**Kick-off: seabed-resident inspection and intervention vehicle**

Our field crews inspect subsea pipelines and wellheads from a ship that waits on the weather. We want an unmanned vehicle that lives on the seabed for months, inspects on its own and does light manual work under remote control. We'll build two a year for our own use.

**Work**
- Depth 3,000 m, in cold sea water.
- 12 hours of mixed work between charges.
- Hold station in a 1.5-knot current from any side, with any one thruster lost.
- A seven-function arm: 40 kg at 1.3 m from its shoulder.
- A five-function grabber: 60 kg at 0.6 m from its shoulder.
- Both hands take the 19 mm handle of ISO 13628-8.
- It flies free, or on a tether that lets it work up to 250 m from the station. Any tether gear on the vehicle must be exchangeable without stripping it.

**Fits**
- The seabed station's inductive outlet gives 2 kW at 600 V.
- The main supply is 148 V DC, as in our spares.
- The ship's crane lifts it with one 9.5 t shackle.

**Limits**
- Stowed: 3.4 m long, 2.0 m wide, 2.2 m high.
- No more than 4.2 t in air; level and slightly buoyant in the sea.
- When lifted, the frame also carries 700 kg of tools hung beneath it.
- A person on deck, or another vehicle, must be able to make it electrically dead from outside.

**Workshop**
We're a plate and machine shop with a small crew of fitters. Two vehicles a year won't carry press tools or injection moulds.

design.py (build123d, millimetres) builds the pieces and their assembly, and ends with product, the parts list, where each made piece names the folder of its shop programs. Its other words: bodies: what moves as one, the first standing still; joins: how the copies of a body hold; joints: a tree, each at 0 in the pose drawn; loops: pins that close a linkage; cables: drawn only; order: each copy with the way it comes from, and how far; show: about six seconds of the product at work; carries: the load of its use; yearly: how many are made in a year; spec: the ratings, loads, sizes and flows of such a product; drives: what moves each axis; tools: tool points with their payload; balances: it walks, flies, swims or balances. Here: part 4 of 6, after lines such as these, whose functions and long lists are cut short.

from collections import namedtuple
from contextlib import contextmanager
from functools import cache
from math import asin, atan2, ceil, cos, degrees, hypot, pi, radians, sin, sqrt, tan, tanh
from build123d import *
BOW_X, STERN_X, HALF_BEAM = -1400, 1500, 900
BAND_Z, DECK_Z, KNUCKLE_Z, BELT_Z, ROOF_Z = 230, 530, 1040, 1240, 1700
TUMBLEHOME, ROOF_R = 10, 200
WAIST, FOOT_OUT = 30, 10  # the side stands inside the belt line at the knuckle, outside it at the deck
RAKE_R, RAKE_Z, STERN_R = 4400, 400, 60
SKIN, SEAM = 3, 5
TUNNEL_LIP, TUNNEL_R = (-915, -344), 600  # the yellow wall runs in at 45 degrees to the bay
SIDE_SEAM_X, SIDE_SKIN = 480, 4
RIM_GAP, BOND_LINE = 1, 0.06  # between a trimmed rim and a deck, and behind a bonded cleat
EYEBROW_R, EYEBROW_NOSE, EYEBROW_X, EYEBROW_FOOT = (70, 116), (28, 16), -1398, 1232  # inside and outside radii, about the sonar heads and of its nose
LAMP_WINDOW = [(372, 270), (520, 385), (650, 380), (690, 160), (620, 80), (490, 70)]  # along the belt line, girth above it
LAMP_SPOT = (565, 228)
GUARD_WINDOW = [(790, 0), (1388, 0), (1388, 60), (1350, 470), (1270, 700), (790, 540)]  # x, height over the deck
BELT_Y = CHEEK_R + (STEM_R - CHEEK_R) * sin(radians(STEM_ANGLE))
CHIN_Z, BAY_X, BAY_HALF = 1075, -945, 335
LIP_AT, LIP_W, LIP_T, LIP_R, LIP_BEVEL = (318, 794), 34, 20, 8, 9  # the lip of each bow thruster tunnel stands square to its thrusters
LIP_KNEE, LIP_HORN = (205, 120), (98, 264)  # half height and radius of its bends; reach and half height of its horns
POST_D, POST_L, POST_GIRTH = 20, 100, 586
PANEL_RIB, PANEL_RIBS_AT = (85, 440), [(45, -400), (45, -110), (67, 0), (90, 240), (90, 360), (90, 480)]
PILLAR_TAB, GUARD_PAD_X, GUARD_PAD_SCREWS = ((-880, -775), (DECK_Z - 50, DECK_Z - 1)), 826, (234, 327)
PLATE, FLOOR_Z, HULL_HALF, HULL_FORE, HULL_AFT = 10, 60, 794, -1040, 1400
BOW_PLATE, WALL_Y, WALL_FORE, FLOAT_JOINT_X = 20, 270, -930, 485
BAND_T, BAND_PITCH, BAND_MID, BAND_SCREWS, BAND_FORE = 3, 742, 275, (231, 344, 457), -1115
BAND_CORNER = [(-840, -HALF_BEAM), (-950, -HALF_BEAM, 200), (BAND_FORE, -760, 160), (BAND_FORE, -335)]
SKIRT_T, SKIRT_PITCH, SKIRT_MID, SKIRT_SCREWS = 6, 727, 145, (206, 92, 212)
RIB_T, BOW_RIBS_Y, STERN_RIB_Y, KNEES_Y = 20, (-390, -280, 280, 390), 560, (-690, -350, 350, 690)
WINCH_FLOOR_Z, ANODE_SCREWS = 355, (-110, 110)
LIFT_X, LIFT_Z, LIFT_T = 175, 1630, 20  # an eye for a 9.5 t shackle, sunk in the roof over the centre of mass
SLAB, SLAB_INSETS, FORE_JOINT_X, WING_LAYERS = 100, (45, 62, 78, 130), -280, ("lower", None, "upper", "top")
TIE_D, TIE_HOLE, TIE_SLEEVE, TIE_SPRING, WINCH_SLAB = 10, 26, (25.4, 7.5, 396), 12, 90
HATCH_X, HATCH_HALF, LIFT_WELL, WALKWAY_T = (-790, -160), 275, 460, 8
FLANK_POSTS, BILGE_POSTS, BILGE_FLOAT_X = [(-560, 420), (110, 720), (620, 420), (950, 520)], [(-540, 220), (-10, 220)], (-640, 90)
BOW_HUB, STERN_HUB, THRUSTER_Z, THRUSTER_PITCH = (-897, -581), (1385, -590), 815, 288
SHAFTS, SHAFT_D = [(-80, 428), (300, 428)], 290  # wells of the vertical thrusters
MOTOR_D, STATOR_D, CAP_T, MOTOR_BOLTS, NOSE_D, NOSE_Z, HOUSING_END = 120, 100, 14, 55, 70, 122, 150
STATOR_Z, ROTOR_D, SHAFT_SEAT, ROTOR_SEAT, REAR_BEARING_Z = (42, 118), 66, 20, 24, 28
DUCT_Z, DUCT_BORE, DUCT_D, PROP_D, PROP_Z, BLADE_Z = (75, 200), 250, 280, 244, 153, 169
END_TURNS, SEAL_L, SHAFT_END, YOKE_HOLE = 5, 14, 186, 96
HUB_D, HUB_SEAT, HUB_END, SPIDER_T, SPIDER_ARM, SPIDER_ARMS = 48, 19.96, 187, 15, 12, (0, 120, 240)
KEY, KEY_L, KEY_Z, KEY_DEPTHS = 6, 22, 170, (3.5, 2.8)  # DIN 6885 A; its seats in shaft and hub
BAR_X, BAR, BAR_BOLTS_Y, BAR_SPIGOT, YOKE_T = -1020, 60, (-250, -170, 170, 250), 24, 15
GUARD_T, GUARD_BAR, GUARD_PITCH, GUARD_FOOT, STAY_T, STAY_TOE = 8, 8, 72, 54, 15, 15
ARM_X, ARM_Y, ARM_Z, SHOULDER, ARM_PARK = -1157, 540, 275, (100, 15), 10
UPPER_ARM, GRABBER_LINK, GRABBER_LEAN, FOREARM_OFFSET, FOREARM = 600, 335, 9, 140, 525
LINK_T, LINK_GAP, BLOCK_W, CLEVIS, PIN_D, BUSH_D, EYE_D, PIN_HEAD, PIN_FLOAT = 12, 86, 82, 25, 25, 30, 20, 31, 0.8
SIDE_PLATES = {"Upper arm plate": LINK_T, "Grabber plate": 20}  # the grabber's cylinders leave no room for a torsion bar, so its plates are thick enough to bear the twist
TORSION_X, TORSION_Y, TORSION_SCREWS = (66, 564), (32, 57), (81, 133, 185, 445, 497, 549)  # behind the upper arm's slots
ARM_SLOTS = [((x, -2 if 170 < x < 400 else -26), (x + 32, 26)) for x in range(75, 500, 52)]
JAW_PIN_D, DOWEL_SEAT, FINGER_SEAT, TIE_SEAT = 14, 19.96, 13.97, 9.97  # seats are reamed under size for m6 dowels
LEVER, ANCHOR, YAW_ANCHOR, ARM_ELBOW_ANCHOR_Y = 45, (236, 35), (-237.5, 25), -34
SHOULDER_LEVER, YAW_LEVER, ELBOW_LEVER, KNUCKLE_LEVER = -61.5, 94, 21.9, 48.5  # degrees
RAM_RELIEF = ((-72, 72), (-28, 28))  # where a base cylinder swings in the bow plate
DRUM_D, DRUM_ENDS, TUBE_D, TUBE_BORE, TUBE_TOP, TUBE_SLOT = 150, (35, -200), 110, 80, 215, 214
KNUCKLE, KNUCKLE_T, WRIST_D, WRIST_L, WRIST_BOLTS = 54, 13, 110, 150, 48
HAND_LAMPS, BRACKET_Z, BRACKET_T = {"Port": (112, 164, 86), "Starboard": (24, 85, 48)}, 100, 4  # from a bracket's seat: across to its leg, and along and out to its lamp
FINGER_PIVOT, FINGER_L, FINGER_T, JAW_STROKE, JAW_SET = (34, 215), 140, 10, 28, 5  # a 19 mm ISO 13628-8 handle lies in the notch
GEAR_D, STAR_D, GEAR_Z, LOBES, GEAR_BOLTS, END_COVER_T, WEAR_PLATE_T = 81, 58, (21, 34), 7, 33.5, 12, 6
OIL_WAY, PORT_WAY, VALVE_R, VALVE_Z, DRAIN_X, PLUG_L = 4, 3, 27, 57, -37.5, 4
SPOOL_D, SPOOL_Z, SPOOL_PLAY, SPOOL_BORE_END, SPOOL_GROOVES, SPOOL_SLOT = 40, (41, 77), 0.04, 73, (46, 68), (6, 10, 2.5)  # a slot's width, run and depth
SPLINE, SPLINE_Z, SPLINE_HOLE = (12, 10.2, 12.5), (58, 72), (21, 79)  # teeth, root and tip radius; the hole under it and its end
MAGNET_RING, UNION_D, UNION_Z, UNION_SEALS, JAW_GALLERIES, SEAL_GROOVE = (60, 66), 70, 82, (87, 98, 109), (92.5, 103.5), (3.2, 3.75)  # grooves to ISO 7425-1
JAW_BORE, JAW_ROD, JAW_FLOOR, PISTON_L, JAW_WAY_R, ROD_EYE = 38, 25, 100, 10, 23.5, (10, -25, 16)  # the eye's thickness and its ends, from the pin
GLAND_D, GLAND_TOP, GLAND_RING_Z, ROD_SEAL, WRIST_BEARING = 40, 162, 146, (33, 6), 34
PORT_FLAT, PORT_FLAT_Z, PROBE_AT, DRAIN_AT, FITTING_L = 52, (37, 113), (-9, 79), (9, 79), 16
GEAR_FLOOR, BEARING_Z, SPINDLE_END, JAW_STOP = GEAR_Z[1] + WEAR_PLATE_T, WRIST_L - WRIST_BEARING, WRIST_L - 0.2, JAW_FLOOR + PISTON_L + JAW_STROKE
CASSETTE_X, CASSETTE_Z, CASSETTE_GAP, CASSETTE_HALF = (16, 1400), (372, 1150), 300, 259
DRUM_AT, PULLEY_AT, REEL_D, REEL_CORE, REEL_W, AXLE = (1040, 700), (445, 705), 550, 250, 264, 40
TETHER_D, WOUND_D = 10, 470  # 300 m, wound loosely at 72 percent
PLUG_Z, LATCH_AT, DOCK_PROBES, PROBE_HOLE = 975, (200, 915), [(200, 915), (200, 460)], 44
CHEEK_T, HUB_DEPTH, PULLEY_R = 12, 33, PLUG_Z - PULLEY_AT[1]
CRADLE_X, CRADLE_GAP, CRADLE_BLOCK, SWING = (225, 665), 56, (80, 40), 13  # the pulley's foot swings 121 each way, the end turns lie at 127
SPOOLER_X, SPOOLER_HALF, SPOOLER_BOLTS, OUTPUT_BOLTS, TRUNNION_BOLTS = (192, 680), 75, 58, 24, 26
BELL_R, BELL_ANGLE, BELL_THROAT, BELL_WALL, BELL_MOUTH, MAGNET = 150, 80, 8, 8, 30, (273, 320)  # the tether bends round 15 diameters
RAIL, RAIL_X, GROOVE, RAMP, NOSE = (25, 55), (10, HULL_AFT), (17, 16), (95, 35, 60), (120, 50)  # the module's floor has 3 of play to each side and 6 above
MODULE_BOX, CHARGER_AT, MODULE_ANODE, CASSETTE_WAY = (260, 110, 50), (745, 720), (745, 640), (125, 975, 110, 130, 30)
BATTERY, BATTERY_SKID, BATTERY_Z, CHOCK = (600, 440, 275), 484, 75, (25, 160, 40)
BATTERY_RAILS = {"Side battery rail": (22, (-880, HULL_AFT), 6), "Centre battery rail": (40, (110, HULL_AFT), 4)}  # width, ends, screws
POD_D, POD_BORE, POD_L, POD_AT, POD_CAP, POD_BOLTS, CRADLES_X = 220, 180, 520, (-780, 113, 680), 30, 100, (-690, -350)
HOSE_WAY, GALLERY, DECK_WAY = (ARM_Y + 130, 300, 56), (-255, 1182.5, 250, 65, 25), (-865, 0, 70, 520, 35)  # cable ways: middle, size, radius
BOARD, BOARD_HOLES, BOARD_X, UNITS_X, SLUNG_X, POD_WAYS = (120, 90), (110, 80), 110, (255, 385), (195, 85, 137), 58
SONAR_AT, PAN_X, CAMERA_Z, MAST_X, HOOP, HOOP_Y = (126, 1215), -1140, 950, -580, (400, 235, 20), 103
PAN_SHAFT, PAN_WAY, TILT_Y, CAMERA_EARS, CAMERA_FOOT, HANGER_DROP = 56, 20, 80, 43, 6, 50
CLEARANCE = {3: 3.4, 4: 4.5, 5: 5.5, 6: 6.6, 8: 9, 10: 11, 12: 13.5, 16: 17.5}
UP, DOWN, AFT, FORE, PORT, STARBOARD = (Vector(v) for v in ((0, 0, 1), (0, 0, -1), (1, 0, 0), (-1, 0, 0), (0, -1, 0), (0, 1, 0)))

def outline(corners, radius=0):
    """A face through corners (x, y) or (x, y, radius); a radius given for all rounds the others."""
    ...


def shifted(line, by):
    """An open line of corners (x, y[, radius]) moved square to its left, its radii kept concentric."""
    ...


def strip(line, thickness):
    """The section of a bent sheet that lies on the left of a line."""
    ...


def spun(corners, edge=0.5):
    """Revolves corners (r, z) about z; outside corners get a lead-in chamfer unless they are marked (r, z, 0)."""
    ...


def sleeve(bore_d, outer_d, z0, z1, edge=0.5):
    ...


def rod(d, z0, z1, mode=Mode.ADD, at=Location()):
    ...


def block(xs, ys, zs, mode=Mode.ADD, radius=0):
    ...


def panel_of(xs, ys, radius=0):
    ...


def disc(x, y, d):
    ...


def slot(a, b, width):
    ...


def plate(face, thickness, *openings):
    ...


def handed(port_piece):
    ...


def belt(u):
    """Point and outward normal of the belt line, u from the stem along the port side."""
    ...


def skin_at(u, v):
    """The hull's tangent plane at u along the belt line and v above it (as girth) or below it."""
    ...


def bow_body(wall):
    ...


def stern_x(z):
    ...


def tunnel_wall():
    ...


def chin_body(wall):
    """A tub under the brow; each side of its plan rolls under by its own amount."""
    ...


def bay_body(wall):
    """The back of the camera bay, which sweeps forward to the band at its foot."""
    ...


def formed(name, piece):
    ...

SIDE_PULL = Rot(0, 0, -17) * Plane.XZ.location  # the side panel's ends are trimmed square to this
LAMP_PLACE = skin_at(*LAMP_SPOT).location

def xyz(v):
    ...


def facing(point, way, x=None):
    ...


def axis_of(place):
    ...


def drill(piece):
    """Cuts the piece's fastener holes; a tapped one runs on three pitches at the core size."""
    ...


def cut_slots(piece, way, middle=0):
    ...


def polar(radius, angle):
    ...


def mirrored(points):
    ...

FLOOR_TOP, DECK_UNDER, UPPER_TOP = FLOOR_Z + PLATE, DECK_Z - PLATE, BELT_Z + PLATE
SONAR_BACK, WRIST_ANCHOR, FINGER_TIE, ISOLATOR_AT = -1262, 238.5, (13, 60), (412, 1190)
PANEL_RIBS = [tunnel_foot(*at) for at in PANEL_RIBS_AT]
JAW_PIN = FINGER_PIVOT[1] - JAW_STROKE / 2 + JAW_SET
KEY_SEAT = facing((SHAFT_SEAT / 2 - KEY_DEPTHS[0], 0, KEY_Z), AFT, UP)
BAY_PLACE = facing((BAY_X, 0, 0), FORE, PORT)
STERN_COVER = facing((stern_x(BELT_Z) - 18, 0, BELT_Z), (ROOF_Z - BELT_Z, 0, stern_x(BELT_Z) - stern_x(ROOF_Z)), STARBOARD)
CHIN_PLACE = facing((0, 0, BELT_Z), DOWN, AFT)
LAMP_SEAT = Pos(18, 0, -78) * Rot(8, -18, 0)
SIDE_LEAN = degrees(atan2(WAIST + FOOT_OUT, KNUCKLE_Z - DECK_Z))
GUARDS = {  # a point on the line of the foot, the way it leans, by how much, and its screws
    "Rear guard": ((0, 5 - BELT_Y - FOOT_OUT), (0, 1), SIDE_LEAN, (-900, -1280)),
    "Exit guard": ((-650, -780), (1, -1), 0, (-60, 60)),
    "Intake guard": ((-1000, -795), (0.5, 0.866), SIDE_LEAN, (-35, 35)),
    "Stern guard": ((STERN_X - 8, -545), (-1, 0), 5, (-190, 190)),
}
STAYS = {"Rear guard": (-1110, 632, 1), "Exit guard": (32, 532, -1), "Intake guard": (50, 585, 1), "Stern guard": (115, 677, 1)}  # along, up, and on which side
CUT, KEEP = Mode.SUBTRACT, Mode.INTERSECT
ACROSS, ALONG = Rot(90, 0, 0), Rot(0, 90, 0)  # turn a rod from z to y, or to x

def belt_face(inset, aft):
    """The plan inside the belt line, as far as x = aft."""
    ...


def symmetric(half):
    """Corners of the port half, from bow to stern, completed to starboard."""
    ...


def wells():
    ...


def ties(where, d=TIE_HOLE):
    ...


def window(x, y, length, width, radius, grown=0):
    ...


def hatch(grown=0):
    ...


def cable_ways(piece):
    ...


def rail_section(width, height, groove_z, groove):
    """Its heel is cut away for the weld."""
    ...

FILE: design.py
def battery_rail_section(piece):
    """The skid has 2 of play to each side and 3 above."""
    return rail_section(BATTERY_RAILS[piece][0], 55, BATTERY_Z - FLOOR_TOP, ((BATTERY_SKID - BATTERY[1]) / 2 - 8, PLATE + 3))


def battery_rail(piece):
    fore, aft = BATTERY_RAILS[piece][1]
    with BuildPart() as part:
        extrude(outline(battery_rail_section(piece)), (aft - fore) / 2, UP, both=True)
        cut_slots(piece, UP)
    return part.part


def make_side_battery_rail():
    return battery_rail("Side battery rail")


def make_centre_battery_rail():
    return battery_rail("Centre battery rail")


def make_battery_chock():
    with BuildPart() as part:
        Box(*CHOCK)
        rod(TIE_SEAT, -CHOCK[0], CHOCK[0], CUT, ALONG)
        drill("Battery chock")
    return part.part


def bar_tube(piece, start, end, mitred_start):
    lean = tan(radians(22.5)) * BAR / 2
    with BuildPart() as part:
        extrude(Pos(0, 0, -600) * panel_of((-BAR / 2, BAR / 2), (-BAR / 2, BAR / 2), 5).cut(panel_of((5 - BAR / 2, BAR / 2 - 5), (5 - BAR / 2, BAR / 2 - 5))), 1200, UP)
        extrude(Plane.XZ * outline([(-BAR, start + 2 * lean * mitred_start), (BAR, start - 2 * lean * mitred_start), (BAR, end + 2 * lean), (-BAR, end - 2 * lean)]), BAR, both=True, mode=KEEP)
        drill(piece)
    return part.part


STRUT_RUN = BOW_HUB[0] - YOKE_T / sqrt(2) - BAR_X


def make_cross_bar():
    half = -BOW_HUB[1] - YOKE_T / sqrt(2) - STRUT_RUN
    return bar_tube("Cross bar", -half, half, 1)


def make_bar_strut():
    return bar_tube("Bar strut", 0, STRUT_RUN * sqrt(2), 0)


def make_bar_spacer():
    """Its spigots run through the bay's wall and the hollow bar, so that the bolt clamps solid metal; the shoulder stays 0.5 clear of the bar."""
    back, r = BAY_X - BAR_X - BAR / 2, BAR_SPIGOT / 2
    with BuildPart() as part:
        spun([(CLEARANCE[12] / 2, -SKIN), (r, -SKIN), (r, 0), (20, 0), (20, back - 0.5), (r, back - 0.5), (r, back + BAR - 5), (CLEARANCE[12] / 2, back + BAR - 5)])
    return part.part


# ---- Floats
def make_bilge_float():
    with BuildPart() as part:
        plate(panel_of(BILGE_FLOAT_X, (15 - WALL_Y, WALL_Y - 15), 15), SLAB)
        drill("Bilge float")
    return part.part


def make_flank_float():
    inner = -WALL_Y - 35
    notches = [Plane(foot, -out, UP) * panel_of((0, PANEL_RIB[0] + 15), (-35, 35), 15) for foot, out in PANEL_RIBS]
    with BuildPart() as part:
        plate(outline([(-875, inner, 15), (-340, -838, 560), (500, -838, 30), (570, -755, 30), (925, -755, 30), (1330, -350, 15), (1330, inner, 15)]), SLAB, *wells(), *notches)
        drill("Flank float")
    return part.part


def bow_float(k):
    """Layer k of the float behind the brow, cut back for the floodlights."""
    width, depth = (205, 145) if k == 0 else (370, 195)
    point, out = belt(LAMP_SPOT[0] if k == 0 else LAMP_SPOT[0] - 25)
    pocket = Plane(point, out, UP) * panel_of((-depth, 100), (-width / 2, width / 2), 20)
    hood = [panel_of((-1500, SONAR_BACK + 8), (-255, 255), 12), slot((PAN_X, -28), (PAN_X, 28), 26)] if k == 0 else []
    with BuildPart() as part:
        plate(belt_face(SLAB_INSETS[k], FORE_JOINT_X - 2), SLAB, pocket, pocket.mirror(Plane.XZ), *hood, hatch(2), *ties("fore"), *cable_ways("Bow float"))
        drill(f"Bow float {k + 1}")
    return part.part


def make_bow_float_1():
    return bow_float(0)


def make_bow_float_2():
    return bow_float(1)


def make_bow_float_3():
    return bow_float(2)


def make_bow_float_4():
    return bow_float(3)


def mid_float(piece, inset, pocket):
    with BuildPart() as part:
        plate(panel_of((FORE_JOINT_X + 2, FLOAT_JOINT_X - 2), (inset - BELT_Y, BELT_Y - inset), 10), SLAB, *wells(), *ties("mid"), hatch(2), window(LIFT_X, 0, *pocket))
        drill(piece)
    return part.part


def make_mid_float():
    return mid_float("Mid float", SLAB_INSETS[2], (LIFT_T + 10, 530, 15))


def make_mid_top_float():
    """The well leaves 220 on each side of the lug for the shackle's 140 pin."""
    return mid_float("Mid top float", SLAB_INSETS[3], (LIFT_WELL, 260, 30))


def hatch_float(piece):
    with BuildPart() as part:
        plate(hatch(), SLAB, *cable_ways("Hatch float"))
        drill(piece)
    return part.part


def make_hatch_float():
    return hatch_float("Hatch float")


def make_hatch_top_float():
    return hatch_float("Hatch top float")


def wing_float(piece, layers):
    aft, inner, outer = stern_x(UPPER_TOP + layers * SLAB) - 32, -WALL_Y - 5, SLAB_INSETS[max(2, layers - 1)] - BELT_Y
    with BuildPart() as part:
        plate(outline([(FLOAT_JOINT_X + 2, inner, 10), (FLOAT_JOINT_X + 2, outer, 10), (aft, outer, 55), (aft, inner, 20)]), SLAB, *ties("wing"))
        drill(piece)
    return part.part


def make_port_lower_wing_float():
    return wing_float("Port lower wing float", 2)


def make_starboard_lower_wing_float():
    return handed(make_port_lower_wing_float())


def make_wing_float():
    return wing_float("Wing float", 2)


def make_port_upper_wing_float():
    return wing_float("Port upper wing float", 3)


def make_starboard_upper_wing_float():
    return handed(make_port_upper_wing_float())


def make_port_top_wing_float():
    return wing_float("Port top wing float", 4)


def make_starboard_top_wing_float():
    return handed(make_port_top_wing_float())


def winch_float(hole):
    with BuildPart() as part:
        plate(panel_of((FLOAT_JOINT_X + 8, STERN_X - 20), (8 - WALL_Y, WALL_Y - 8), 30), WINCH_SLAB, *ties("winch", hole))
    return part.part


def make_winch_float():
    return winch_float(TIE_HOLE)


def make_winch_top_float():
    return winch_float(90)


def make_float_washer():
    with BuildPart() as part:
        plate(disc(0, 0, 80), 5, disc(0, 0, CLEARANCE[TIE_D]))
    return part.part


def make_tie_sleeve():
    d, wall, length = TIE_SLEEVE
    with BuildPart() as part:
        sleeve(d - 2 * wall, d, 0, length, 0)
    return part.part


def make_cover_post():
    with BuildPart() as part:
        sleeve(0, POST_D, -POST_L, 0)
        drill("Cover post")
    return part.part


# ---- Fairings
def make_brow():
    return formed("Brow", "Brow")


def make_port_cheek():
    return formed("Cheek", "Port cheek")


def make_starboard_cheek():
    return handed(make_port_cheek())


def make_port_shoulder():
    return formed("Shoulder", "Port shoulder")


def make_starboard_shoulder():
    return handed(make_port_shoulder())


def make_port_pillar():
    return formed("Pillar", "Port pillar")


def make_starboard_pillar():
    return handed(make_port_pillar())


def make_port_upper_flank():
    return formed("Upper flank", "Port upper flank")


def make_starboard_upper_flank():
    return handed(make_port_upper_flank())


def make_port_quarter():
    return formed("Quarter", "Port quarter")


def make_starboard_quarter():
    return handed(make_port_quarter())


def make_port_rear_flank():
    return formed("Rear flank", "Port rear flank")


def make_starboard_rear_flank():
    return handed(make_port_rear_flank())


def make_port_stern_post():
    return formed("Stern post", "Port stern post")


def make_starboard_stern_post():
    return handed(make_port_stern_post())


def make_port_side_panel():
    flat = Plane(SIDE_PULL)
    ends = [flat.to_local_coords(Vector(p)).X for p in (TUNNEL_LIP, (SIDE_SEAM_X - 15, -BELT_Y - FOOT_OUT))]
    with BuildPart() as part:
        add(tunnel_wall())
        block(ends, (DECK_Z + RIM_GAP, BELT_Z - RIM_GAP), (0, 1500), KEEP)
        drill("Port side panel")
    return part.part


def make_starboard_side_panel():
    return handed(make_port_side_panel())


def make_chin():
    with BuildPart() as part:
        add(Plane(CHIN_PLACE).to_local_coords(chin_body(0)))
        block((-1500, -900), (-700, 700), (RIM_GAP, 200), KEEP)
        add(Plane(CHIN_PLACE).to_local_coords(chin_body(SKIN)), mode=CUT)
        drill("Chin")
    return part.part


def make_bay_wall():
    with BuildPart() as part:
        add(Plane(BAY_PLACE).to_local_coords(bay_body(0)))
        block((-BAY_HALF, BAY_HALF), (DECK_Z + RIM_GAP, BELT_Z - RIM_GAP), (-SKIN, 200), KEEP)
        add(Plane(BAY_PLACE).to_local_coords(bay_body(SKIN)), mode=CUT)
        drill("Bay wall")
    return part.part


def lip_outline():
    (knee, bend), (reach, high) = LIP_KNEE, LIP_HORN
    half = [(0, -knee, bend), (reach, -high, LIP_R + 1), (reach + 10, 18 - high, LIP_R + 1), (LIP_W, 4 - knee, bend - 10)]
    return outline(symmetric(half))


def make_tunnel_lip():
    """A crescent that rounds the way into the bow thrusters; its bevel is bonded to the edge of the bay's wall."""
    with BuildPart() as part:
        plate(lip_outline(), LIP_T)
        fillet(part.faces().sort_by(Axis.Z)[-1].edges(), LIP_R)
        split(bisect_by=Plane((LIP_BEVEL, 0, 0), z_dir=(1, 0, 1)))
    return part.part


def make_port_lamp_bucket():
    flat = Plane(LAMP_PLACE)
    mouth = [(*xyz(flat.to_local_coords(skin_at(u, v).origin))[:2], 60) for u, v in LAMP_WINDOW]
    grown = lambda corners, by: outline(shifted([corners[-1], *corners, corners[0]], by)[1:-1])
    seat = [(0.68 * x, 0.76 * y, 30) for x, y, _ in mouth]
    with BuildPart() as part:
        loft([grown(mouth, 20), LAMP_SEAT * Pos(0, 0, -5) * grown(seat, 4)], ruled=True)
        add(flat.to_local_coords(bow_body(SKIN + 0.1)), mode=KEEP)
        loft([grown(mouth, 7), LAMP_SEAT * outline(seat)], ruled=True, mode=CUT)
        drill("Port lamp bucket")
    return part.part


def make_starboard_lamp_bucket():
    return handed(make_port_lamp_bucket())


def make_pillar_tab():
    (fore, aft), (low, high) = PILLAR_TAB
    with BuildPart() as part:
        plate(outline([(fore + 8, low, 10), (aft, low, 10), (aft, high, 2), (fore, high, 2)]), SKIN)
    return part.part


def make_visor():
    with BuildPart() as part:
        plate(outline([(808, -76), (1236, 68), (1205, 83), (1135, 83), (808, -32)], 5), 12)
    return part.part


def folded(piece, line, thickness, xs, *notches):
    """A sheet whose section, in y and z, lies on the left of line."""
    with BuildPart() as part:
        extrude(Plane.YZ.offset(xs[0]) * strip(line, thickness), xs[1] - xs[0], AFT)
        for notch in notches:
            extrude(notch, 2 * thickness, UP, both=True, mode=CUT)
        drill(piece)
    return part.part


def arch(radius):
    """The outline round both sonar heads."""
    return slot((-SONAR_AT[0], 0), (SONAR_AT[0], 0), 2 * radius)

def make_eyebrow():
    """A solid, round-nosed arch that stands proud of the brow and fends for the sonar heads; its screws hold 2.5 d deep and go in dry."""
    (inner, outer), depth = EYEBROW_R, SONAR_BACK - PLATE - EYEBROW_X
    with BuildPart() as part:
        plate(arch(outer), depth, arch(inner))
        fillet(part.faces().sort_by(Axis.Z)[-1].inner_wires()[0].edges(), EYEBROW_NOSE[0])
        fillet(part.faces().sort_by(Axis.Z)[-1].outer_wire().edges(), EYEBROW_NOSE[1])
        split(bisect_by=Plane((0, EYEBROW_FOOT - SONAR_AT[1], 0), z_dir=STARBOARD))
        drill("Eyebrow")
    return part.part


def make_band_cover():
    half = (BAND_PITCH - SEAM) / 2
    return folded("Band cover", [(BAND_Z + 2, 19), (286, 0, 6), (DECK_Z - 1, 0)], BAND_T, (-half, half))


def make_port_bow_corner():
    line = [(-c[1], c[0] - BAND_FORE, *c[2:]) for c in BAND_CORNER[::-1]]
    return folded("Port bow corner", line, BAND_T, (BAND_Z + 2, DECK_Z - 1), panel_of((100, ARM_Z + 80), (ARM_Y - 105, HOSE_WAY[0] + 28), 8))


def make_starboard_bow_corner():
    return handed(make_port_bow_corner())


def make_port_stern_corner():
    return folded("Port stern corner", [(-HALF_BEAM, 110), (-HALF_BEAM, 0, STERN_R), (-WALL_Y - 5, 0)], BAND_T, (BAND_Z + 2, DECK_Z - 1))


def make_starboard_stern_corner():
    return handed(make_port_stern_corner())


def make_bow_cover():
    with BuildPart() as part:
        plate(panel_of((BAND_CORNER[3][1] + SEAM, -BAND_CORNER[3][1] - SEAM), (350, DECK_Z - 1), 3), BAND_T, panel_of((-57, 57), (300, 468), 22))
        drill("Bow cover")
    return part.part


def make_skirt_cover():
    half = (SKIRT_PITCH - SEAM) / 2
    with BuildPart() as part:
        plate(panel_of((-half, half), (FLOOR_TOP + 7, BAND_Z + 10), 4), SKIRT_T)
        drill("Skirt cover")
    return part.part


ROOF_INSET, ROOF_JOINT_X = 279, HATCH_X[0] - 5
ROOF_SLOT, ROOF_BAR = 20, 8  # ISO 13857 asks 120 behind such a slot, and the blades lie 240 down


def make_bow_roof():
    with BuildPart() as part:
        plate(belt_face(ROOF_INSET, ROOF_JOINT_X - 2), SKIN)
        drill("Bow roof")
    return part.part


def make_main_roof():
    """A plate that the rigger may stand on; its grilles guard the vertical thrusters."""
    chords = [(dx, sqrt((SHAFT_D / 2 - 12) ** 2 - dx ** 2)) for dx in (k * (ROOF_SLOT + ROOF_BAR) for k in range(-4, 5))]
    grilles = [slot((x + dx, y + s * (ROOF_SLOT / 2 + ROOF_BAR)), (x + dx, y + s * dy), ROOF_SLOT) for x, y in mirrored(SHAFTS) for dx, dy in chords for s in (-1, 1)]
    with BuildPart() as part:
        plate(belt_face(ROOF_INSET, FLOAT_JOINT_X - 2), WALKWAY_T, panel_of((-1500, ROOF_JOINT_X + 2), (-900, 900)), *grilles, window(LIFT_X, 0, LIFT_WELL, 180, 30), *cable_ways("Main roof"))
        drill("Main roof")
    return part.part


def make_stern_cover():
    rake = 1 / Plane(STERN_COVER).y_dir.Z
    edge = shifted([(BELT_Y, 0), (BELT_Y - (ROOF_Z - BELT_Z) * tan(radians(TUMBLEHOME)), ROOF_Z - BELT_Z, ROOF_R), (WALL_Y + 5, ROOF_Z - BELT_Z)], 24)
    with BuildPart() as part:
        plate(outline([(WALL_Y + 5, 13, 3), (edge[0][0] - 2, 13, 3), (edge[1][0], edge[1][1] * rake, edge[1][2]), (WALL_Y + 5, edge[2][1] * rake, 3)]), SKIN)
        drill("Stern cover")
    return part.part


def make_wing_roof():
    with BuildPart() as part:
        plate(panel_of((FLOAT_JOINT_X + 2, stern_x(ROOF_Z) - 14), (ROOF_INSET - BELT_Y, -WALL_Y - 5), 5), SKIN)
        drill("Wing roof")
    return part.part


def guard(piece, corners, lean, uprights, boss, hubs=(), pads=()):
    """A grille with a bent foot: level bars, uprights, and a ring before each hub."""
    rim = outline([*((x, -50) for x, _ in corners[:2]), *corners[2:]], 25)
    bars = [panel_of((-2000, 2000), (y - GUARD_BAR / 2, y + GUARD_BAR / 2)) for y in range(GUARD_PITCH + 14, 700, GUARD_PITCH)]
    bars += [panel_of((x - GUARD_BAR / 2, x + GUARD_BAR / 2), (0, 800)) for x in uprights]
    inside = outline(shifted([corners[-1], *corners, corners[0]], 16)[1:-1], 12).cut(panel_of((-2000, 2000), (-50, 40)))
    cells = [*inside.cut(*bars, *pads, *(disc(x, boss[1], 30) for x in {-boss[0], boss[0]}), *(disc(x, y, 190) for x, y in hubs)).faces(), *(disc(x, y, 190 - 2 * GUARD_BAR) for x, y in hubs)]
    with BuildPart() as part:
        extrude(Plane.YZ.offset(-2000) * strip([(GUARD_FOOT * sin(radians(lean)), GUARD_FOOT * cos(radians(lean))), (0, 0, 2.5 * GUARD_T), (800, 0)], GUARD_T), 4000, AFT)
        extrude(rim, GUARD_FOOT + 16, UP, mode=KEEP)
        extrude([c for c in cells if c.area > 300 and c.bounding_box().size.Y > 1.5 * GUARD_T], GUARD_T, UP, mode=CUT)
        drill(piece)
    return part.part


def make_port_rear_guard():
    corners = [(-x, y) for x, y in (GUARD_WINDOW[1], GUARD_WINDOW[0], *GUARD_WINDOW[:1:-1])]
    hubs = [(-1110, THRUSTER_Z - DECK_Z + s * THRUSTER_PITCH / 2) for s in (-1, 1)]
    low, high = GUARD_PAD_SCREWS
    pad = outline([(30 - GUARD_PAD_X, low - 60), (30 - GUARD_PAD_X, high + 50), (-18 - GUARD_PAD_X, high + 12, 10), (-18 - GUARD_PAD_X, low - 22, 10)])
    return guard("Port rear guard", corners, SIDE_LEAN, [-1110], STAYS["Rear guard"][:2], hubs, [pad])


def make_starboard_rear_guard():
    return handed(make_port_rear_guard())


def plain_guard(piece, half, height, uprights):
    return guard(piece, [(-half, 0), (half, 0), (half, height), (-half, height)], GUARDS[piece][2], uprights, STAYS[piece][:2])


def make_exit_guard():
    return plain_guard("Exit guard", 105, 545, (-32, 32))


def make_intake_guard():
    return plain_guard("Intake guard", 62, 615, (0,))


def make_stern_guard():
    return plain_guard("Stern guard", 245, 690, (-115, 0, 115))


def make_mast_plate():
    with BuildPart() as part:
        plate(panel_of((-262, 262), (-155, 155), 30), 8, *cable_ways("Mast plate"))
        drill("Mast plate")
    return part.part


HOOP_BEND = 70


def make_hoop():
    length, height, d = HOOP
    with BuildPart() as part:
        with BuildLine(Plane.XZ):
            FilletPolyline((-length / 2, 0), (-length / 2, height), (length / 2, height), (length / 2, 0), radius=HOOP_BEND)
        with BuildSketch(Plane((-length / 2, 0, 0))):
            Circle(d / 2)
            Circle(d / 2 - 2, mode=CUT)
        sweep()
    return part.part


# ---- Thruster
def make_thruster_housing():
    seat = 42 / 2  # for a 6004 bearing (42 H7); ahead of it, a 25 x 35 x 14 cassette seal
    with BuildPart() as part:
        spun([(STATOR_D / 2, CAP_T, 1), (MOTOR_D / 2, CAP_T), (MOTOR_D / 2, NOSE_Z), (NOSE_D / 2, NOSE_Z), (NOSE_D / 2, HOUSING_END), (17.5, HOUSING_END), (17.5, HOUSING_END - SEAL_L),
              (15.5, HOUSING_END - SEAL_L), (15.5, NOSE_Z + 12), (seat, NOSE_Z + 12), (seat, STATOR_Z[1]), (STATOR_D / 2, STATOR_Z[1])])
        drill("Thruster housing")
    return part.part


def make_thruster_cap():
    spigot, face, floor = STATOR_D / 2 - 0.025, CAP_T + 12, REAR_BEARING_Z - 0.2  # the shaft has 0.2 of end float
    with BuildPart() as part:
        spun([(0, 0), (MOTOR_D / 2, 0), (MOTOR_D / 2, CAP_T), (spigot, CAP_T), (spigot, CAP_T + 4.3, 0), (STATOR_D / 2 - 2, CAP_T + 4.3), (STATOR_D / 2 - 2, CAP_T + 7.7), (spigot, CAP_T + 7.7, 0), (spigot, face),
              (25, face), (25, REAR_BEARING_Z + 12), (21, REAR_BEARING_Z + 12), (21, floor), (17, floor), (17, REAR_BEARING_Z - 4), (0, REAR_BEARING_Z - 4)])
        drill("Thruster cap")
    return part.part


def key_outline(play=0):
    half = (KEY_L + play - KEY) / 2
    return slot((-half, 0), (half, 0), KEY)


def make_thruster_shaft():
    seat, collar = SHAFT_SEAT / 2 + 0.005, REAR_BEARING_Z + 12  # k5
    with BuildPart() as part:
        spun([(0, REAR_BEARING_Z), (seat, REAR_BEARING_Z), (seat, collar), (ROTOR_SEAT / 2, collar), (ROTOR_SEAT / 2, NOSE_Z), (seat, NOSE_Z), (seat, PROP_Z - 1),
              (HUB_SEAT / 2, PROP_Z), (HUB_SEAT / 2, SHAFT_END), (0, SHAFT_END)])
        extrude(KEY_SEAT * key_outline(0.2), KEY, AFT, mode=CUT)
        drill("Thruster shaft")
    return part.part


def make_duct():
    """A Kort nozzle; it is parallel inside and out where the spider carries it."""
    lead, trail = DUCT_Z
    throat, lip = DUCT_BORE / 2, DUCT_D / 2
    with BuildPart() as part:
        revolve(Plane.XZ * outline([(throat + 8, lead, 3), (lip, lead, 3), (lip, lead + 72, 120), (throat + 6, trail, 1.5), (throat + 1, trail, 1.5), (throat, trail - 15), (throat, lead + 35, 100)]), Axis.Z)
        drill("Duct")
    return part.part


def make_duct_spider():
    arms = [Rot(0, 0, angle) * panel_of((0, DUCT_D / 2), (-SPIDER_ARM / 2, SPIDER_ARM / 2)) for angle in SPIDER_ARMS]
    with BuildPart() as part:
        extrude(arms, SPIDER_T, UP)
        rod(MOTOR_D + 6, 0, SPIDER_T)
        rod(DUCT_BORE - 0.1, 0, SPIDER_T, KEEP)
        rod(NOSE_D + 0.4, 0, SPIDER_T, CUT)
        fillet([e for e in part.edges().filter_by(Axis.Z) if MOTOR_D / 2 < hypot(e.center().X, e.center().Y) < MOTOR_D], SPIDER_ARM)
        drill("Duct spider")
    return part.part


BLADE_PITCH, BLADES, BLADE = 150, (45, 135, 225, 315), [(18, 30, 7.5), (50, 60, 5.5), (85, 82, 4), (124, 96, 2.5)]  # radius, chord, thickness


def chord_line(radius, chord):
    """From the middle of a blade's section to its trailing edge."""
    return Vector(0, *polar(chord / 2, degrees(atan2(BLADE_PITCH, 2 * pi * radius))))


def blade_section(radius, chord, thickness):
    """Two arcs between blunt, upright edges."""
    middle, half = Vector(radius, 0, BLADE_Z), chord_line(radius, chord)
    back = AFT.cross(half).normalized() * thickness / 2
    arcs = [Edge.make_three_point_arc(middle + (UP * 0.7 - half) * s, middle + back * s, middle + (UP * 0.7 + half) * s) for s in (1, -1)]
    return Face(Wire([arcs[0], Edge.make_line(arcs[0] @ 1, arcs[1] @ 0), arcs[1], Edge.make_line(arcs[1] @ 1, arcs[0] @ 0)]))


def make_propeller():
    """An investment casting from a printed wax, keyed to its shaft; one screw in the shaft's end draws it against the seal's sleeve. Full thrust bends a blade's root to 70 MPa."""
    with BuildPart() as part:
        for angle in BLADES:
            loft([Rot(0, 0, angle) * blade_section(*section) for section in BLADE])
        rod(PROP_D, PROP_Z, HUB_END, KEEP)
        revolve(Plane.XZ * outline([(0, PROP_Z), (HUB_D / 2, PROP_Z, 1), (HUB_D / 2, HUB_END, 3), (0, HUB_END)]), Axis.Z)
        rod(SHAFT_SEAT, PROP_Z, HUB_END, CUT)
        block((0, SHAFT_SEAT / 2 + KEY_DEPTHS[1]), (-KEY / 2, KEY / 2), (PROP_Z, HUB_END), CUT)
    return part.part


# ---- Arm and grabber
def make_arm_foot():
    half = LINK_GAP / 2 + LINK_T
    with BuildPart() as part:
        plate(panel_of((-94, 94), (-75, 75), 10), 15, panel_of((-66, 66), (-half, half)), panel_of(*RAM_RELIEF, 8))
        drill("Arm foot")
    return part.part


def make_base_cheek():
    x, y = YAW_ANCHOR
    with BuildPart() as part:
        plate(outline([(34, -34, 33), (34, 34, 33), (-30, 34, 30), (-72, 66), (-110, 66, 20), (x - 46, y + 28, 10), (x - 46, y - 28, 10), (-110, -66, 20), (-72, -66), (-30, -34, 30)]),
              LINK_T, disc(0, 0, PIN_D), disc(x, y, EYE_D))
        drill("Base cheek")
    return part.part


def make_swing_block():
    half, gap = BLOCK_W / 2, CLEVIS / 2
    pivot, lever, yaw = Vector(SHOULDER[0], -SHOULDER[1]), Vector(*polar(LEVER, -SHOULDER_LEVER)), polar(LEVER, YAW_LEVER)
    side = outline([(-30, -half, 3), (127, -half, 26), (143, half, 18), (-30, half, 3), (-30, gap), (25, gap, 10.5), (25, -gap, 10.5), (-30, -gap)])
    with BuildPart() as part:
        extrude(Pos(0, 0, -half) * side, half + LEVER + 16, UP)
        block((20, 150), (-50, 50), (half, 70), CUT)
        block((68, 150), (-50, 50), (-gap, gap), CUT)
        for at, d in ((Pos(pivot), BUSH_D), (Pos(pivot + lever), DOWEL_SEAT), (ACROSS, BUSH_D), (Pos(yaw[0], 0, yaw[1]) * ACROSS, DOWEL_SEAT)):
            rod(d, -70, 70, CUT, at)
    return part.part


def make_anchor_block():
    with BuildPart() as part:
        extrude(outline([(-17, -15.5, 16), (42, -23, 3), (42, 23, 3), (-17, 15.5, 16)]).cut(disc(0, 0, EYE_D)), LINK_GAP / 2, UP, both=True)
        block((-20, 19), (-30, 30), (-CLEVIS / 2, CLEVIS / 2), CUT)
        drill("Anchor block")
    return part.part


def link_plate(piece, length, corners, second, slots):
    pins = [(0, 0, PIN_D), (length, 0, PIN_D), (ANCHOR[0], -ANCHOR[1], EYE_D), (length - ANCHOR[0], second, EYE_D)]
    with BuildPart() as part:
        plate(outline(corners), SIDE_PLATES[piece], *(disc(*pin) for pin in pins), *(slot(a, b, 20) for a, b in slots))
        drill(piece)
    return part.part


def make_upper_arm_plate():
    end = UPPER_ARM + 31
    return link_plate("Upper arm plate", UPPER_ARM, [(-31, -31, 30), (130, -64, 100), (470, -64, 100), (end, -31, 30), (end, 31, 30), (570, 59, 40), (60, 59, 60), (-31, 31, 30)], ARM_ELBOW_ANCHOR_Y, ARM_SLOTS)


def make_torsion_bar():
    """The base's 600 N m twists the upright arm by under 2 degrees; its peak gives 100 MPa of shear."""
    half = (TORSION_Y[1] - TORSION_Y[0]) / 2
    with BuildPart() as part:
        block(TORSION_X, (-half, half), (-LINK_GAP / 2, LINK_GAP / 2))
        drill("Torsion bar")
    return part.part


def make_grabber_plate():
    end = GRABBER_LINK + 31
    slots = [((48, -20), (62, -8)), ((92, -26), (122, -2)), ((140, -30), (178, 26)), ((196, -14), (224, 22)), ((258, 10), (276, 18))]
    return link_plate("Grabber plate", GRABBER_LINK, [(-31, -31, 30), (200, -64, 80), (282, -64, 15), (296, -32, 15), (end, -31, 30), (end, 31, 30), (130, 64, 80), (52, 64, 20), (-31, 31, 30)], ANCHOR[1], slots)


def make_elbow_block():
    pad = 72 - FOREARM_OFFSET
    side = outline([(27, pad), (27, 27, 26), (-20, 27, 25), (-62, -8, 18), (-62, pad + 14, 10.5), (-112, pad + 14), (-112, pad)])
    with BuildPart() as part:
        extrude(side.cut(disc(0, 0, BUSH_D), disc(*polar(LEVER, 180 + ELBOW_LEVER), DOWEL_SEAT)), BLOCK_W / 2, UP, both=True)
        block((-120, 40), (pad + 14, 40), (-CLEVIS / 2, CLEVIS / 2), CUT)
        drill("Elbow block")
    return part.part


def make_forearm_tube():
    with BuildPart() as part:
        sleeve(TUBE_BORE, TUBE_D, -21, FOREARM - TUBE_TOP, 0)
        extrude(Plane.YZ * panel_of((-LINK_GAP / 2, LINK_GAP / 2), (-100, TUBE_SLOT), 38), TUBE_D, both=True, mode=CUT)
        for d, z in ((PIN_D, 0), (EYE_D, WRIST_ANCHOR)):
            rod(d, -TUBE_D, TUBE_D, CUT, Pos(0, 0, z) * ACROSS)
        drill("Forearm tube")
    return part.part


def make_knuckle():
    along_hand, aside = polar(LEVER, KNUCKLE_LEVER)
    t = KNUCKLE_T
    side = outline([(-38, 0), (38, 0), (38, t), (27, t, 10.5), (27, 76, 26), (-24, 103, 17), (-53, 103, 17), (-53, 66, 25), (-27, 38, 10.5), (-27, t, 10.5), (-38, t)])
    with BuildPart() as part:
        extrude(Plane.XZ * side, BLOCK_W / 2, both=True)
        block((-60, 60), (-CLEVIS / 2, CLEVIS / 2), (t, 110), CUT)
        add(Solid.make_cylinder(70, 22).cut(Solid.make_cylinder(WRIST_D / 2, 22)), mode=CUT)
        rod(WRIST_D, 0, t)
        rod(BUSH_D, -60, 60, CUT, Pos(0, 0, KNUCKLE) * ACROSS)
        rod(DOWEL_SEAT, -60, 60, CUT, Pos(-aside, 0, KNUCKLE + along_hand) * ACROSS)
        drill("Knuckle")
    return part.part


def make_wrist_housing():
    """From the knuckle: the gear set's room, the spool's and the union's honed bores, and an H7 seat for a 32912 pair.
    Every room is full of drain oil at the tank's compensated pressure; cap, knuckle and palm are bedded in flange sealant."""
    gear, spool, union = GEAR_D / 2 + 0.05, SPOOL_D / 2, UNION_D / 2
    with BuildPart() as part:
        spun([(gear, 0), (WRIST_D / 2, 0), (WRIST_D / 2, WRIST_L), (42.5, WRIST_L), (42.5, BEARING_Z), (39.5, BEARING_Z), (39.5, BEARING_Z - 2), (union, BEARING_Z - 2),
              (union, SPOOL_BORE_END), (spool, SPOOL_BORE_END), (spool, GEAR_FLOOR), (gear, GEAR_FLOOR)])
        block((-WRIST_D, -PORT_FLAT), (-WRIST_D, WRIST_D), PORT_FLAT_Z, CUT)
        drill("Wrist housing")
    return part.part


def make_wear_plate():
    """Hardened and ground; the star runs on it and shuts off its seven ports from one another."""
    with BuildPart() as part:
        sleeve(30, GEAR_D, 0, WEAR_PLATE_T)
        drill("Wear plate")
    return part.part


def make_motor_end_cover():
    """Hardened and ground; its middle hole lets drain oil into the room under the knuckle."""
    with BuildPart() as part:
        sleeve(0, GEAR_D, 0, END_COVER_T)
        rod(6, 0, END_COVER_T, CUT)
        drill("Motor end cover")
    return part.part


def make_wrist_cap():
    with BuildPart() as part:
        spun([(40, 0), (WRIST_D / 2, 0), (WRIST_D / 2, 20), (33.5, 20), (33.5, 10), (40, 10)])
        drill("Wrist cap")
    return part.part


def groove(radius, z, width, depth):
    """The corners of a groove in a turned outside, by rising z."""
    return [(radius, z - width / 2, 0), (radius - depth, z - width / 2), (radius - depth, z + width / 2), (radius, z + width / 2, 0)]


def spool_slots():
    """Floor and outline of each slot: they run from the two grooves in turn, past the housing's valve holes."""
    width, run, depth = SPOOL_SLOT
    count = 2 * (LOBES - 1)
    return [(Rot(0, 0, 360 * k / count) * facing((SPOOL_D / 2 - depth, 0, VALVE_Z + (-1) ** k * (run / 2 - 1)), AFT, UP), slot((-run / 2, 0), (run / 2, 0), width)) for k in range(count)]


def spline(play=0):
    teeth, root, tip = SPLINE
    return [polar(r - play, 360 * k / teeth + a) for k in range(teeth) for r, a in ((root, -10), (tip, -4), (tip, 4), (root, 10))]


def make_wrist_spindle():
    """Valve spool, magnet seat, rotary union and bearing seat outside; inside, the cardan shaft's spline and the jaw's cylinder."""
    spool, union, seat, ring, (hole, hole_end) = (SPOOL_D - SPOOL_PLAY) / 2, UNION_D / 2 - 0.1, 30.005, MAGNET_RING[0] / 2 - 0.025, SPLINE_HOLE
    feeds = [corner for z in SPOOL_GROOVES for corner in groove(spool, z, PORT_WAY, PORT_WAY)]
    lands = [corner for z in sorted(UNION_SEALS + JAW_GALLERIES) for corner in groove(union, z, *((SEAL_GROOVE[0], SEAL_GROOVE[1] - 0.1) if z in UNION_SEALS else (PORT_WAY + 0.5, 1.5)))]
    room = JAW_GALLERIES[0] - 2.5
    with BuildPart() as part:
        spun([(0, hole_end), (hole / 2, hole_end), (hole / 2, SPLINE_Z[0], 0), (SPLINE[2] + 1, SPLINE_Z[0]), (SPLINE[2] + 1, SPOOL_Z[0]), (spool, SPOOL_Z[0]), *feeds, (spool, SPOOL_Z[1]),
              (ring, SPOOL_Z[1]), (ring, UNION_Z), (union, UNION_Z), *lands, (union, BEARING_Z), (seat, BEARING_Z), (seat, SPINDLE_END),
              (JAW_BORE / 2, SPINDLE_END, 1), (JAW_BORE / 2, JAW_FLOOR), (JAW_BORE / 2 - 4, JAW_FLOOR), (JAW_BORE / 2 - 4, room), (0, room)])
        extrude(Pos(0, 0, SPLINE_Z[0]) * outline(spline()), SPLINE_Z[1] - SPLINE_Z[0], UP, mode=CUT)
        for floor, shape in spool_slots():
            extrude(floor * shape, SPOOL_SLOT[2] + 1, axis_of(floor), mode=CUT)
        drill("Wrist spindle")
    return part.part


def make_jaw_piston():
    """Piston, rod and eye are one. The gland and the seal guide it, so that the piston never rubs its stainless bore."""
    back, land, (eye_t, neck, tip) = JAW_FLOOR + JAW_SET - JAW_PIN, JAW_BORE / 2 - 0.1, ROD_EYE
    with BuildPart() as part:
        spun([(0, back), (land, back), *groove(land, back + PISTON_L / 2, SEAL_GROOVE[0], SEAL_GROOVE[1] - 0.1), (land, back + PISTON_L),
              (JAW_ROD / 2 - 0.03, back + PISTON_L), (JAW_ROD / 2 - 0.03, tip, 1), (0, tip)])
        for ys in ((eye_t / 2, JAW_ROD), (-JAW_ROD, -eye_t / 2)):
            block((-JAW_ROD, JAW_ROD), ys, (neck, tip), CUT)
        rod(JAW_PIN_D + 0.05, -eye_t, eye_t, CUT, ACROSS)
    return part.part


def make_jaw_gland():
    """Its nose stops the piston short of the port, and the palm holds it in."""
    spigot, shoulder, (seal, seal_l) = JAW_BORE / 2 - 0.025, JAW_STOP + OIL_WAY, ROD_SEAL
    with BuildPart() as part:
        spun([(JAW_ROD / 2, JAW_STOP), (spigot - 3, JAW_STOP), (spigot - 3, shoulder), (spigot, shoulder), *groove(spigot, GLAND_RING_Z, 2.7, 1.5), (spigot, SPINDLE_END),
              (GLAND_D / 2 - 0.05, SPINDLE_END), (GLAND_D / 2 - 0.05, GLAND_TOP), (seal / 2, GLAND_TOP), (seal / 2, GLAND_TOP - seal_l), (JAW_ROD / 2, GLAND_TOP - seal_l)])
    return part.part


def make_palm():
    x, z = FINGER_PIVOT
    with BuildPart() as part:
        block((-x - 16, x + 16), (-38, 38), (WRIST_L + 22, z + 16), radius=6)
        block((-60, 60), (-28, 28), (WRIST_L + 30, z + 20), CUT)
        rod(65, WRIST_L, WRIST_L + 22)
        rod(JAW_ROD + 1, WRIST_L, z, CUT)
        rod(GLAND_D, WRIST_L, GLAND_TOP + 0.3, CUT)
        for at, d in (((-x, 0, z), FINGER_SEAT), ((x, 0, z), FINGER_SEAT), ((0, 0, JAW_PIN), JAW_PIN_D + 1)):
            rod(d, -40, 40, CUT, Pos(at) * ACROSS)
        drill("Palm")
    return part.part


def make_finger():
    x = -FINGER_PIVOT[0]
    tail = Vector(x, -JAW_STROKE / 2).normalized()
    corners = [(x - 10, -34, 13), (16, -12, 15), (32, 62, 40), (x + 20, FINGER_L, 6), (x + 1, FINGER_L, 2), (x + 1, 122, 1), (x + 9, 111, 3), (x + 1, 100, 1), (x + 1, 88, 3),
               (-6, 58, 12), (-15, 12, 8), (x - 19, -5, 13)]
    with BuildPart() as part:
        plate(outline(corners), FINGER_T, disc(0, 0, JAW_PIN_D + 0.1), disc(*FINGER_TIE, TIE_SEAT), slot(tail * 33, tail * 37.8, JAW_PIN_D + 0.3))
    return part.part


def headed_pin(piece, d, t=LINK_T):
    """Turned from bar that comes aged to H1150, of 725 MPa; the anodes of the plates that it lies in guard it."""
    length, r = LINK_GAP + 2 * t + PIN_FLOAT, d / 2 - 0.01
    with BuildPart() as part:
        spun([(0, -length), (r, -length, 1), (r, 0), (PIN_HEAD / 2, 0), (PIN_HEAD / 2, 4), (0, 4)])
        drill(piece)
    return part.part


def make_pivot_pin():
    return headed_pin("Pivot pin", PIN_D)


def make_long_pivot_pin():
    return headed_pin("Long pivot pin", PIN_D, SIDE_PLATES["Grabber plate"])


def make_anchor_pin():
    return headed_pin("Anchor pin", EYE_D)


def make_long_anchor_pin():
    return headed_pin("Long anchor pin", EYE_D, SIDE_PLATES["Grabber plate"])


def make_pin_cap():
    with BuildPart() as part:
        plate(disc(0, 0, PIN_HEAD), 4)
        drill("Pin cap")
    return part.part


def make_pivot_bush():
    """Marine bearing laminate: it runs in water and makes no cell with the aluminium."""
    inside, outside = PIN_D / 2 + 0.08, BUSH_D / 2 + 0.04  # the bore closes by about 0.08 when it is pressed in
    with BuildPart() as part:
        spun([(inside, -20), (outside, -20), (outside, 0), (20, 0), (20, 1.7), (inside, 1.7)])
    return part.part


def make_anchor_plug():
    """Fills the forearm's bore and bears the wrist cylinder's pin close beside its eye."""
    with BuildPart() as part:
        rod(TUBE_BORE - 0.6, -17, 35)
        block((-25, 25), (-50, 50), (-17, 35), KEEP)
        block((-30, 30), (-CLEVIS / 2, CLEVIS / 2), (-20, 19), CUT)
        rod(EYE_D, -50, 50, CUT, ACROSS)
        drill("Anchor plug")
    return part.part


def lamp_bracket(hand):
    """The grabber's reaches past the palm, and holds its lamp just outside the circle that the open fingers sweep."""
    leg, along_hand, out = HAND_LAMPS[hand]
    end = along_hand + 23
    with BuildPart() as part:
        extrude(Plane.YZ.offset(-30) * strip([(-14, 0), (leg, 0, 2 * BRACKET_T), (leg, out + 24)], BRACKET_T), end + 40, AFT)
        extrude(Plane.XZ * outline([(-30, 0), (30, 0), (30, 20, 4), (end, out - 22, 15), (end, out + 22, 15), (along_hand - 30, out + 22, 20), (-30, 30)]), leg + 10, both=True, mode=KEEP)
        drill(f"{hand} lamp bracket")
    return part.part


def make_port_lamp_bracket():
    return lamp_bracket("Port")


def make_starboard_lamp_bracket():
    return lamp_bracket("Starboard")


# ---- Tether module
RAIL_SECTION = rail_section(*RAIL, CASSETTE_Z[0] - WINCH_FLOOR_Z - PLATE, GROOVE)


def make_slide_rail():
    with BuildPart() as part:
        extrude(outline(RAIL_SECTION), (RAIL_X[1] - RAIL_X[0]) / 2, UP, both=True)
        cut_slots("Slide rail", UP)
    return part.part


def make_rail_ramp():
    length, rise, height = RAMP
    with BuildPart() as part:
        plate(outline([(0, 0), (length, rise, 8), (length, height, 8), (0, height)]), RAIL[0])
        drill("Rail ramp")
    return part.part


def make_cassette_floor():
    (fore, aft), (run, taper) = CASSETTE_X, NOSE
    half = [(fore, taper - CASSETTE_HALF, 5), (fore + run, -CASSETTE_HALF, 100), (aft, -CASSETTE_HALF, 10)]
    with BuildPart() as part:
        plate(outline(symmetric(half)), PLATE, *(panel_of((x, x + 500), (-100, 100), 50) for x in (150, 760)))
    return part.part


def make_cassette_side():
    """The pulley's gearmotor and bearing swing out through the round window."""
    windows = [panel_of((x - 190, x + 190), (z, z + 130), 40) for x, _ in (DRUM_AT, PULLEY_AT) for z in (425, 930)]
    with BuildPart() as part:
        plate(panel_of((CASSETTE_X[0] + PLATE, CASSETTE_X[1] - PLATE), (CASSETTE_Z[0] + PLATE, CASSETTE_Z[1])), CHEEK_T,
              disc(*DRUM_AT, 84), disc(PULLEY_AT[0], PULLEY_AT[1] + 25, 250), window(*CASSETTE_WAY), *windows)
        drill("Cassette side")
    return part.part


def cassette_end(piece, way, foot):
    half = [(-foot, CASSETTE_Z[0] + PLATE), (-foot, 500, 20), (-232, 560, 20), (-232, CASSETTE_Z[1])]
    with BuildPart() as part:
        plate(outline([*half, *((-c[0], *c[1:]) for c in half[::-1])]), PLATE, disc(0, PLUG_Z, way), panel_of((-100, 100), (520, 780), 50))
        drill(piece)
    return part.part


def make_cassette_front():
    return cassette_end("Cassette front", 60, 195)


def make_cassette_back():
    return cassette_end("Cassette back", 170, 228)


def cross_plate(piece, way):
    with BuildPart() as part:
        plate(window(0, 0, CASSETTE_GAP, 2 * SPOOLER_HALF, 0), RIB_T, disc(0, 0, way))
        drill(piece)
    return part.part


def make_actuator_plate():
    return cross_plate("Actuator plate", 74)


def make_trunnion_plate():
    return cross_plate("Trunnion plate", PIN_D)


def make_trunnion():
    """Hollow, as the tether leaves along the cradle's axis."""
    r, shoulder = PIN_D / 2 - 0.02, SPOOLER_X[1] - CRADLE_X[1] - 2
    with BuildPart() as part:
        spun([(8, -RIB_T), (r, -RIB_T), (r, 0), (35, 0), (35, shoulder), (r, shoulder), (r, shoulder + 23), (8, shoulder + 23)], 1)
        drill("Trunnion")
    return part.part


def make_cradle_plate():
    (fore, aft), (x, z), top, shoulder = CRADLE_X, PULLEY_AT, PLUG_Z + 80, PLUG_Z - 45
    with BuildPart() as part:
        plate(outline([(fore, top, 20), (fore, shoulder, 20), (x - 95, z - 125, 90), (x + 95, z - 125, 90), (aft, shoulder, 20), (aft, top, 20)]), CHEEK_T, disc(x, z, 84), window(x, z + 210, 220, 130, 50))
        drill("Cradle plate")
    return part.part


def cradle_block(piece, *openings):
    with BuildPart() as part:
        plate(window(0, 0, CRADLE_GAP, CRADLE_BLOCK[0], 3), CRADLE_BLOCK[1], *openings)
        drill(piece)
    return part.part


def make_drive_block():
    return cradle_block("Drive block")


def make_trunnion_block():
    return cradle_block("Trunnion block", disc(0, 0, BUSH_D))


def make_cassette_lid():
    with BuildPart() as part:
        plate(panel_of((FLOAT_JOINT_X + 8, STERN_X - 20), (-CASSETTE_HALF, CASSETTE_HALF), 30), PLATE)
        drill("Cassette lid")
    return part.part


def square_hole():
    return panel_of((-AXLE / 2 - 0.15, AXLE / 2 + 0.15), (-AXLE / 2 - 0.15, AXLE / 2 + 0.15))


def make_drum_core():
    with BuildPart() as part:
        sleeve(REEL_CORE - 12, REEL_CORE, 0, REEL_W, 0)
        rod(16, 0, REEL_CORE, CUT, Pos(0, 0, REEL_W / 2) * ALONG)  # the tether is potted in here, behind five turns that stay on
    return part.part


def make_drum_flange():
    with BuildPart() as part:
        plate(disc(0, 0, REEL_D), 8, square_hole(), *(disc(*polar(200, a), 80) for a in range(0, 360, 45)), *(disc(*polar(80, a), 40) for a in (0, 180)))
    return part.part


def make_pulley_core():
    with BuildPart() as part:
        plate(disc(0, 0, 2 * PULLEY_R - TETHER_D), 20, square_hole(), *(disc(*polar(135, a), 100) for a in range(0, 360, 60)))
        drill("Pulley core")
    return part.part


def make_pulley_cheek():
    with BuildPart() as part:
        plate(disc(0, 0, 2 * PULLEY_R + 3 * TETHER_D), 8, square_hole(), *(disc(*polar(135, a), 100) for a in range(0, 360, 60)))
        drill("Pulley cheek")
    return part.part


def square_axle(gap, cable_way=0):
    half, middle = AXLE / 2, gap / 2 + CHEEK_T + HUB_DEPTH
    with BuildPart() as part:
        plate(panel_of((-half, half), (-half, half), 5), 2 * middle, panel_of((5 - half, half - 5), (5 - half, half - 5)))
        if cable_way:
            rod(cable_way, -AXLE, AXLE, CUT, Pos(0, 0, middle) * ALONG)
    return part.part


def make_reel_axle():
    """Hollow: the tether's cores enter at the middle and run to the slip ring."""
    return square_axle(CASSETTE_GAP, 16)


def make_pulley_axle():
    return square_axle(CRADLE_GAP)


def make_latch_probe():
    """It brings the module within 2, and the floating socket takes up the rest. The collar stops the module before its plug can bottom."""
    with BuildPart() as part:
        spun([(0, 0), (27, 0), (27, 25.5), (20, 25.5), (20, 46, 0), (11, 46), (11, 62), (20, 62, 0), (20, 70), (7, 100), (0, 100)])
        drill("Latch probe")
    return part.part


def make_fairlead():
    """A trumpet on a skirt and flange; the holding magnet is drawn down on the flange."""
    centre, skirt = Vector(BELL_THROAT + BELL_R, BELL_MOUTH - BELL_R * sin(radians(BELL_ANGLE))), MAGNET[0] / 2 - 0.5
    trumpet = disc(centre.X, centre.Y, 2 * BELL_R) & panel_of((0, skirt), (centre.Y, BELL_MOUTH - 0.5))
    hollow = disc(centre.X, centre.Y, 2 * (BELL_R - BELL_WALL)).cut(panel_of((skirt - BELL_WALL, skirt + 1), (0, BELL_MOUTH)))
    with BuildPart() as part:
        revolve(Plane.XZ * trumpet.face().cut(hollow).face(), Axis.Z)
        sleeve(2 * (skirt - BELL_WALL), MAGNET[1] + 6, 0, BELL_WALL, 0)
        drill("Fairlead")
    return part.part


# ---- Pods
def make_pod_tube():
    seal = POD_BORE / 2 + 1  # H8
    with BuildPart() as part:
        spun([(seal, 0, 1), (POD_D / 2, 0), (POD_D / 2, POD_L), (seal, POD_L, 1), (seal, POD_L - 28), (POD_BORE / 2, POD_L - 28), (POD_BORE / 2, 28), (seal, 28)])
        drill("Pod tube")
    return part.part


def pod_cap(piece):
    spigot, root = POD_BORE / 2 + 0.97, 88.25  # f7
    grooves = [corner for z in (-18, -8) for corner in ((spigot, z - 2.4, 0), (root, z - 2.4), (root, z + 2.4), (spigot, z + 2.4, 0))]
    with BuildPart() as part:
        spun([(0, -26), (spigot, -26, 1), *grooves, (spigot, 0), (POD_D / 2, 0), (POD_D / 2, POD_CAP, 1), (0, POD_CAP)])
        drill(piece)
    return part.part


def make_pod_blind_cap():
    return pod_cap("Pod blind cap")


def make_pod_connector_cap():
    return pod_cap("Pod connector cap")


def make_pod_tray():
    with BuildPart() as part:
        extrude(Plane.XZ * strip([(0, 42), (0, 0, 8), (450, 0)], 4), 62, both=True)
        drill("Pod tray")
    return part.part


def make_heat_shoe():
    """Props the tray, and leads the converter's or computer's heat through a film of grease into the tube."""
    with BuildPart() as part:
        plate((disc(0, 0, POD_BORE - 0.2) & panel_of((-70, 70), (-100, -38))).face(), 70)
        drill("Heat shoe")
    return part.part


def pod_seats():
    return [disc(y, POD_AT[2], POD_D) for y in (-POD_AT[1], POD_AT[1])] + [panel_of((-20, 20), (POD_AT[2] - 45, POD_AT[2] + 45))]


def make_pod_cradle():
    with BuildPart() as part:
        plate(panel_of((-260, 260), (DECK_Z, POD_AT[2] - 1)), 25, *pod_seats())
        drill("Pod cradle")
    return part.part


def make_pod_strap():
    z = POD_AT[2]
    with BuildPart() as part:
        plate(outline([(-260, z), (260, z), (260, z + 40), (234, z + 40), (200, z + 132, 70), (-200, z + 132, 70), (-234, z + 40), (-260, z + 40)]), 25, *pod_seats())
        drill("Pod strap")
    return part.part


def circuit_board():
    with BuildPart() as part:
        plate(panel_of((-BOARD[0] / 2, BOARD[0] / 2), (-BOARD[1] / 2, BOARD[1] / 2)), 1.6, *(disc(i * BOARD_HOLES[0] / 2, j * BOARD_HOLES[1] / 2, 3.2) for i in (-1, 1) for j in (-1, 1)))
    return part.part


def make_power_board():
    return circuit_board()


def make_valve_board():
    return circuit_board()


def make_camera_bracket():
    with BuildPart() as part:
        extrude(Plane.XZ * strip([(-30, 0), (TILT_Y + 5, 0, 12.5), (TILT_Y + 5, CHIN_Z - 13 - CAMERA_Z + 36)], 5), 34, both=True)
        drill("Camera bracket")
    return part.part

def make_camera_hanger():
    half = [(-20, 0), (-20, 22 - HANGER_DROP, 10), (-CAMERA_EARS - 9, 22 - HANGER_DROP, 5), (-CAMERA_EARS - 9, -HANGER_DROP)]
    with BuildPart() as part:
        plate(outline([*half, *((-c[0], *c[1:]) for c in half[::-1])]), RIB_T)
        drill("Camera hanger")
    return part.part
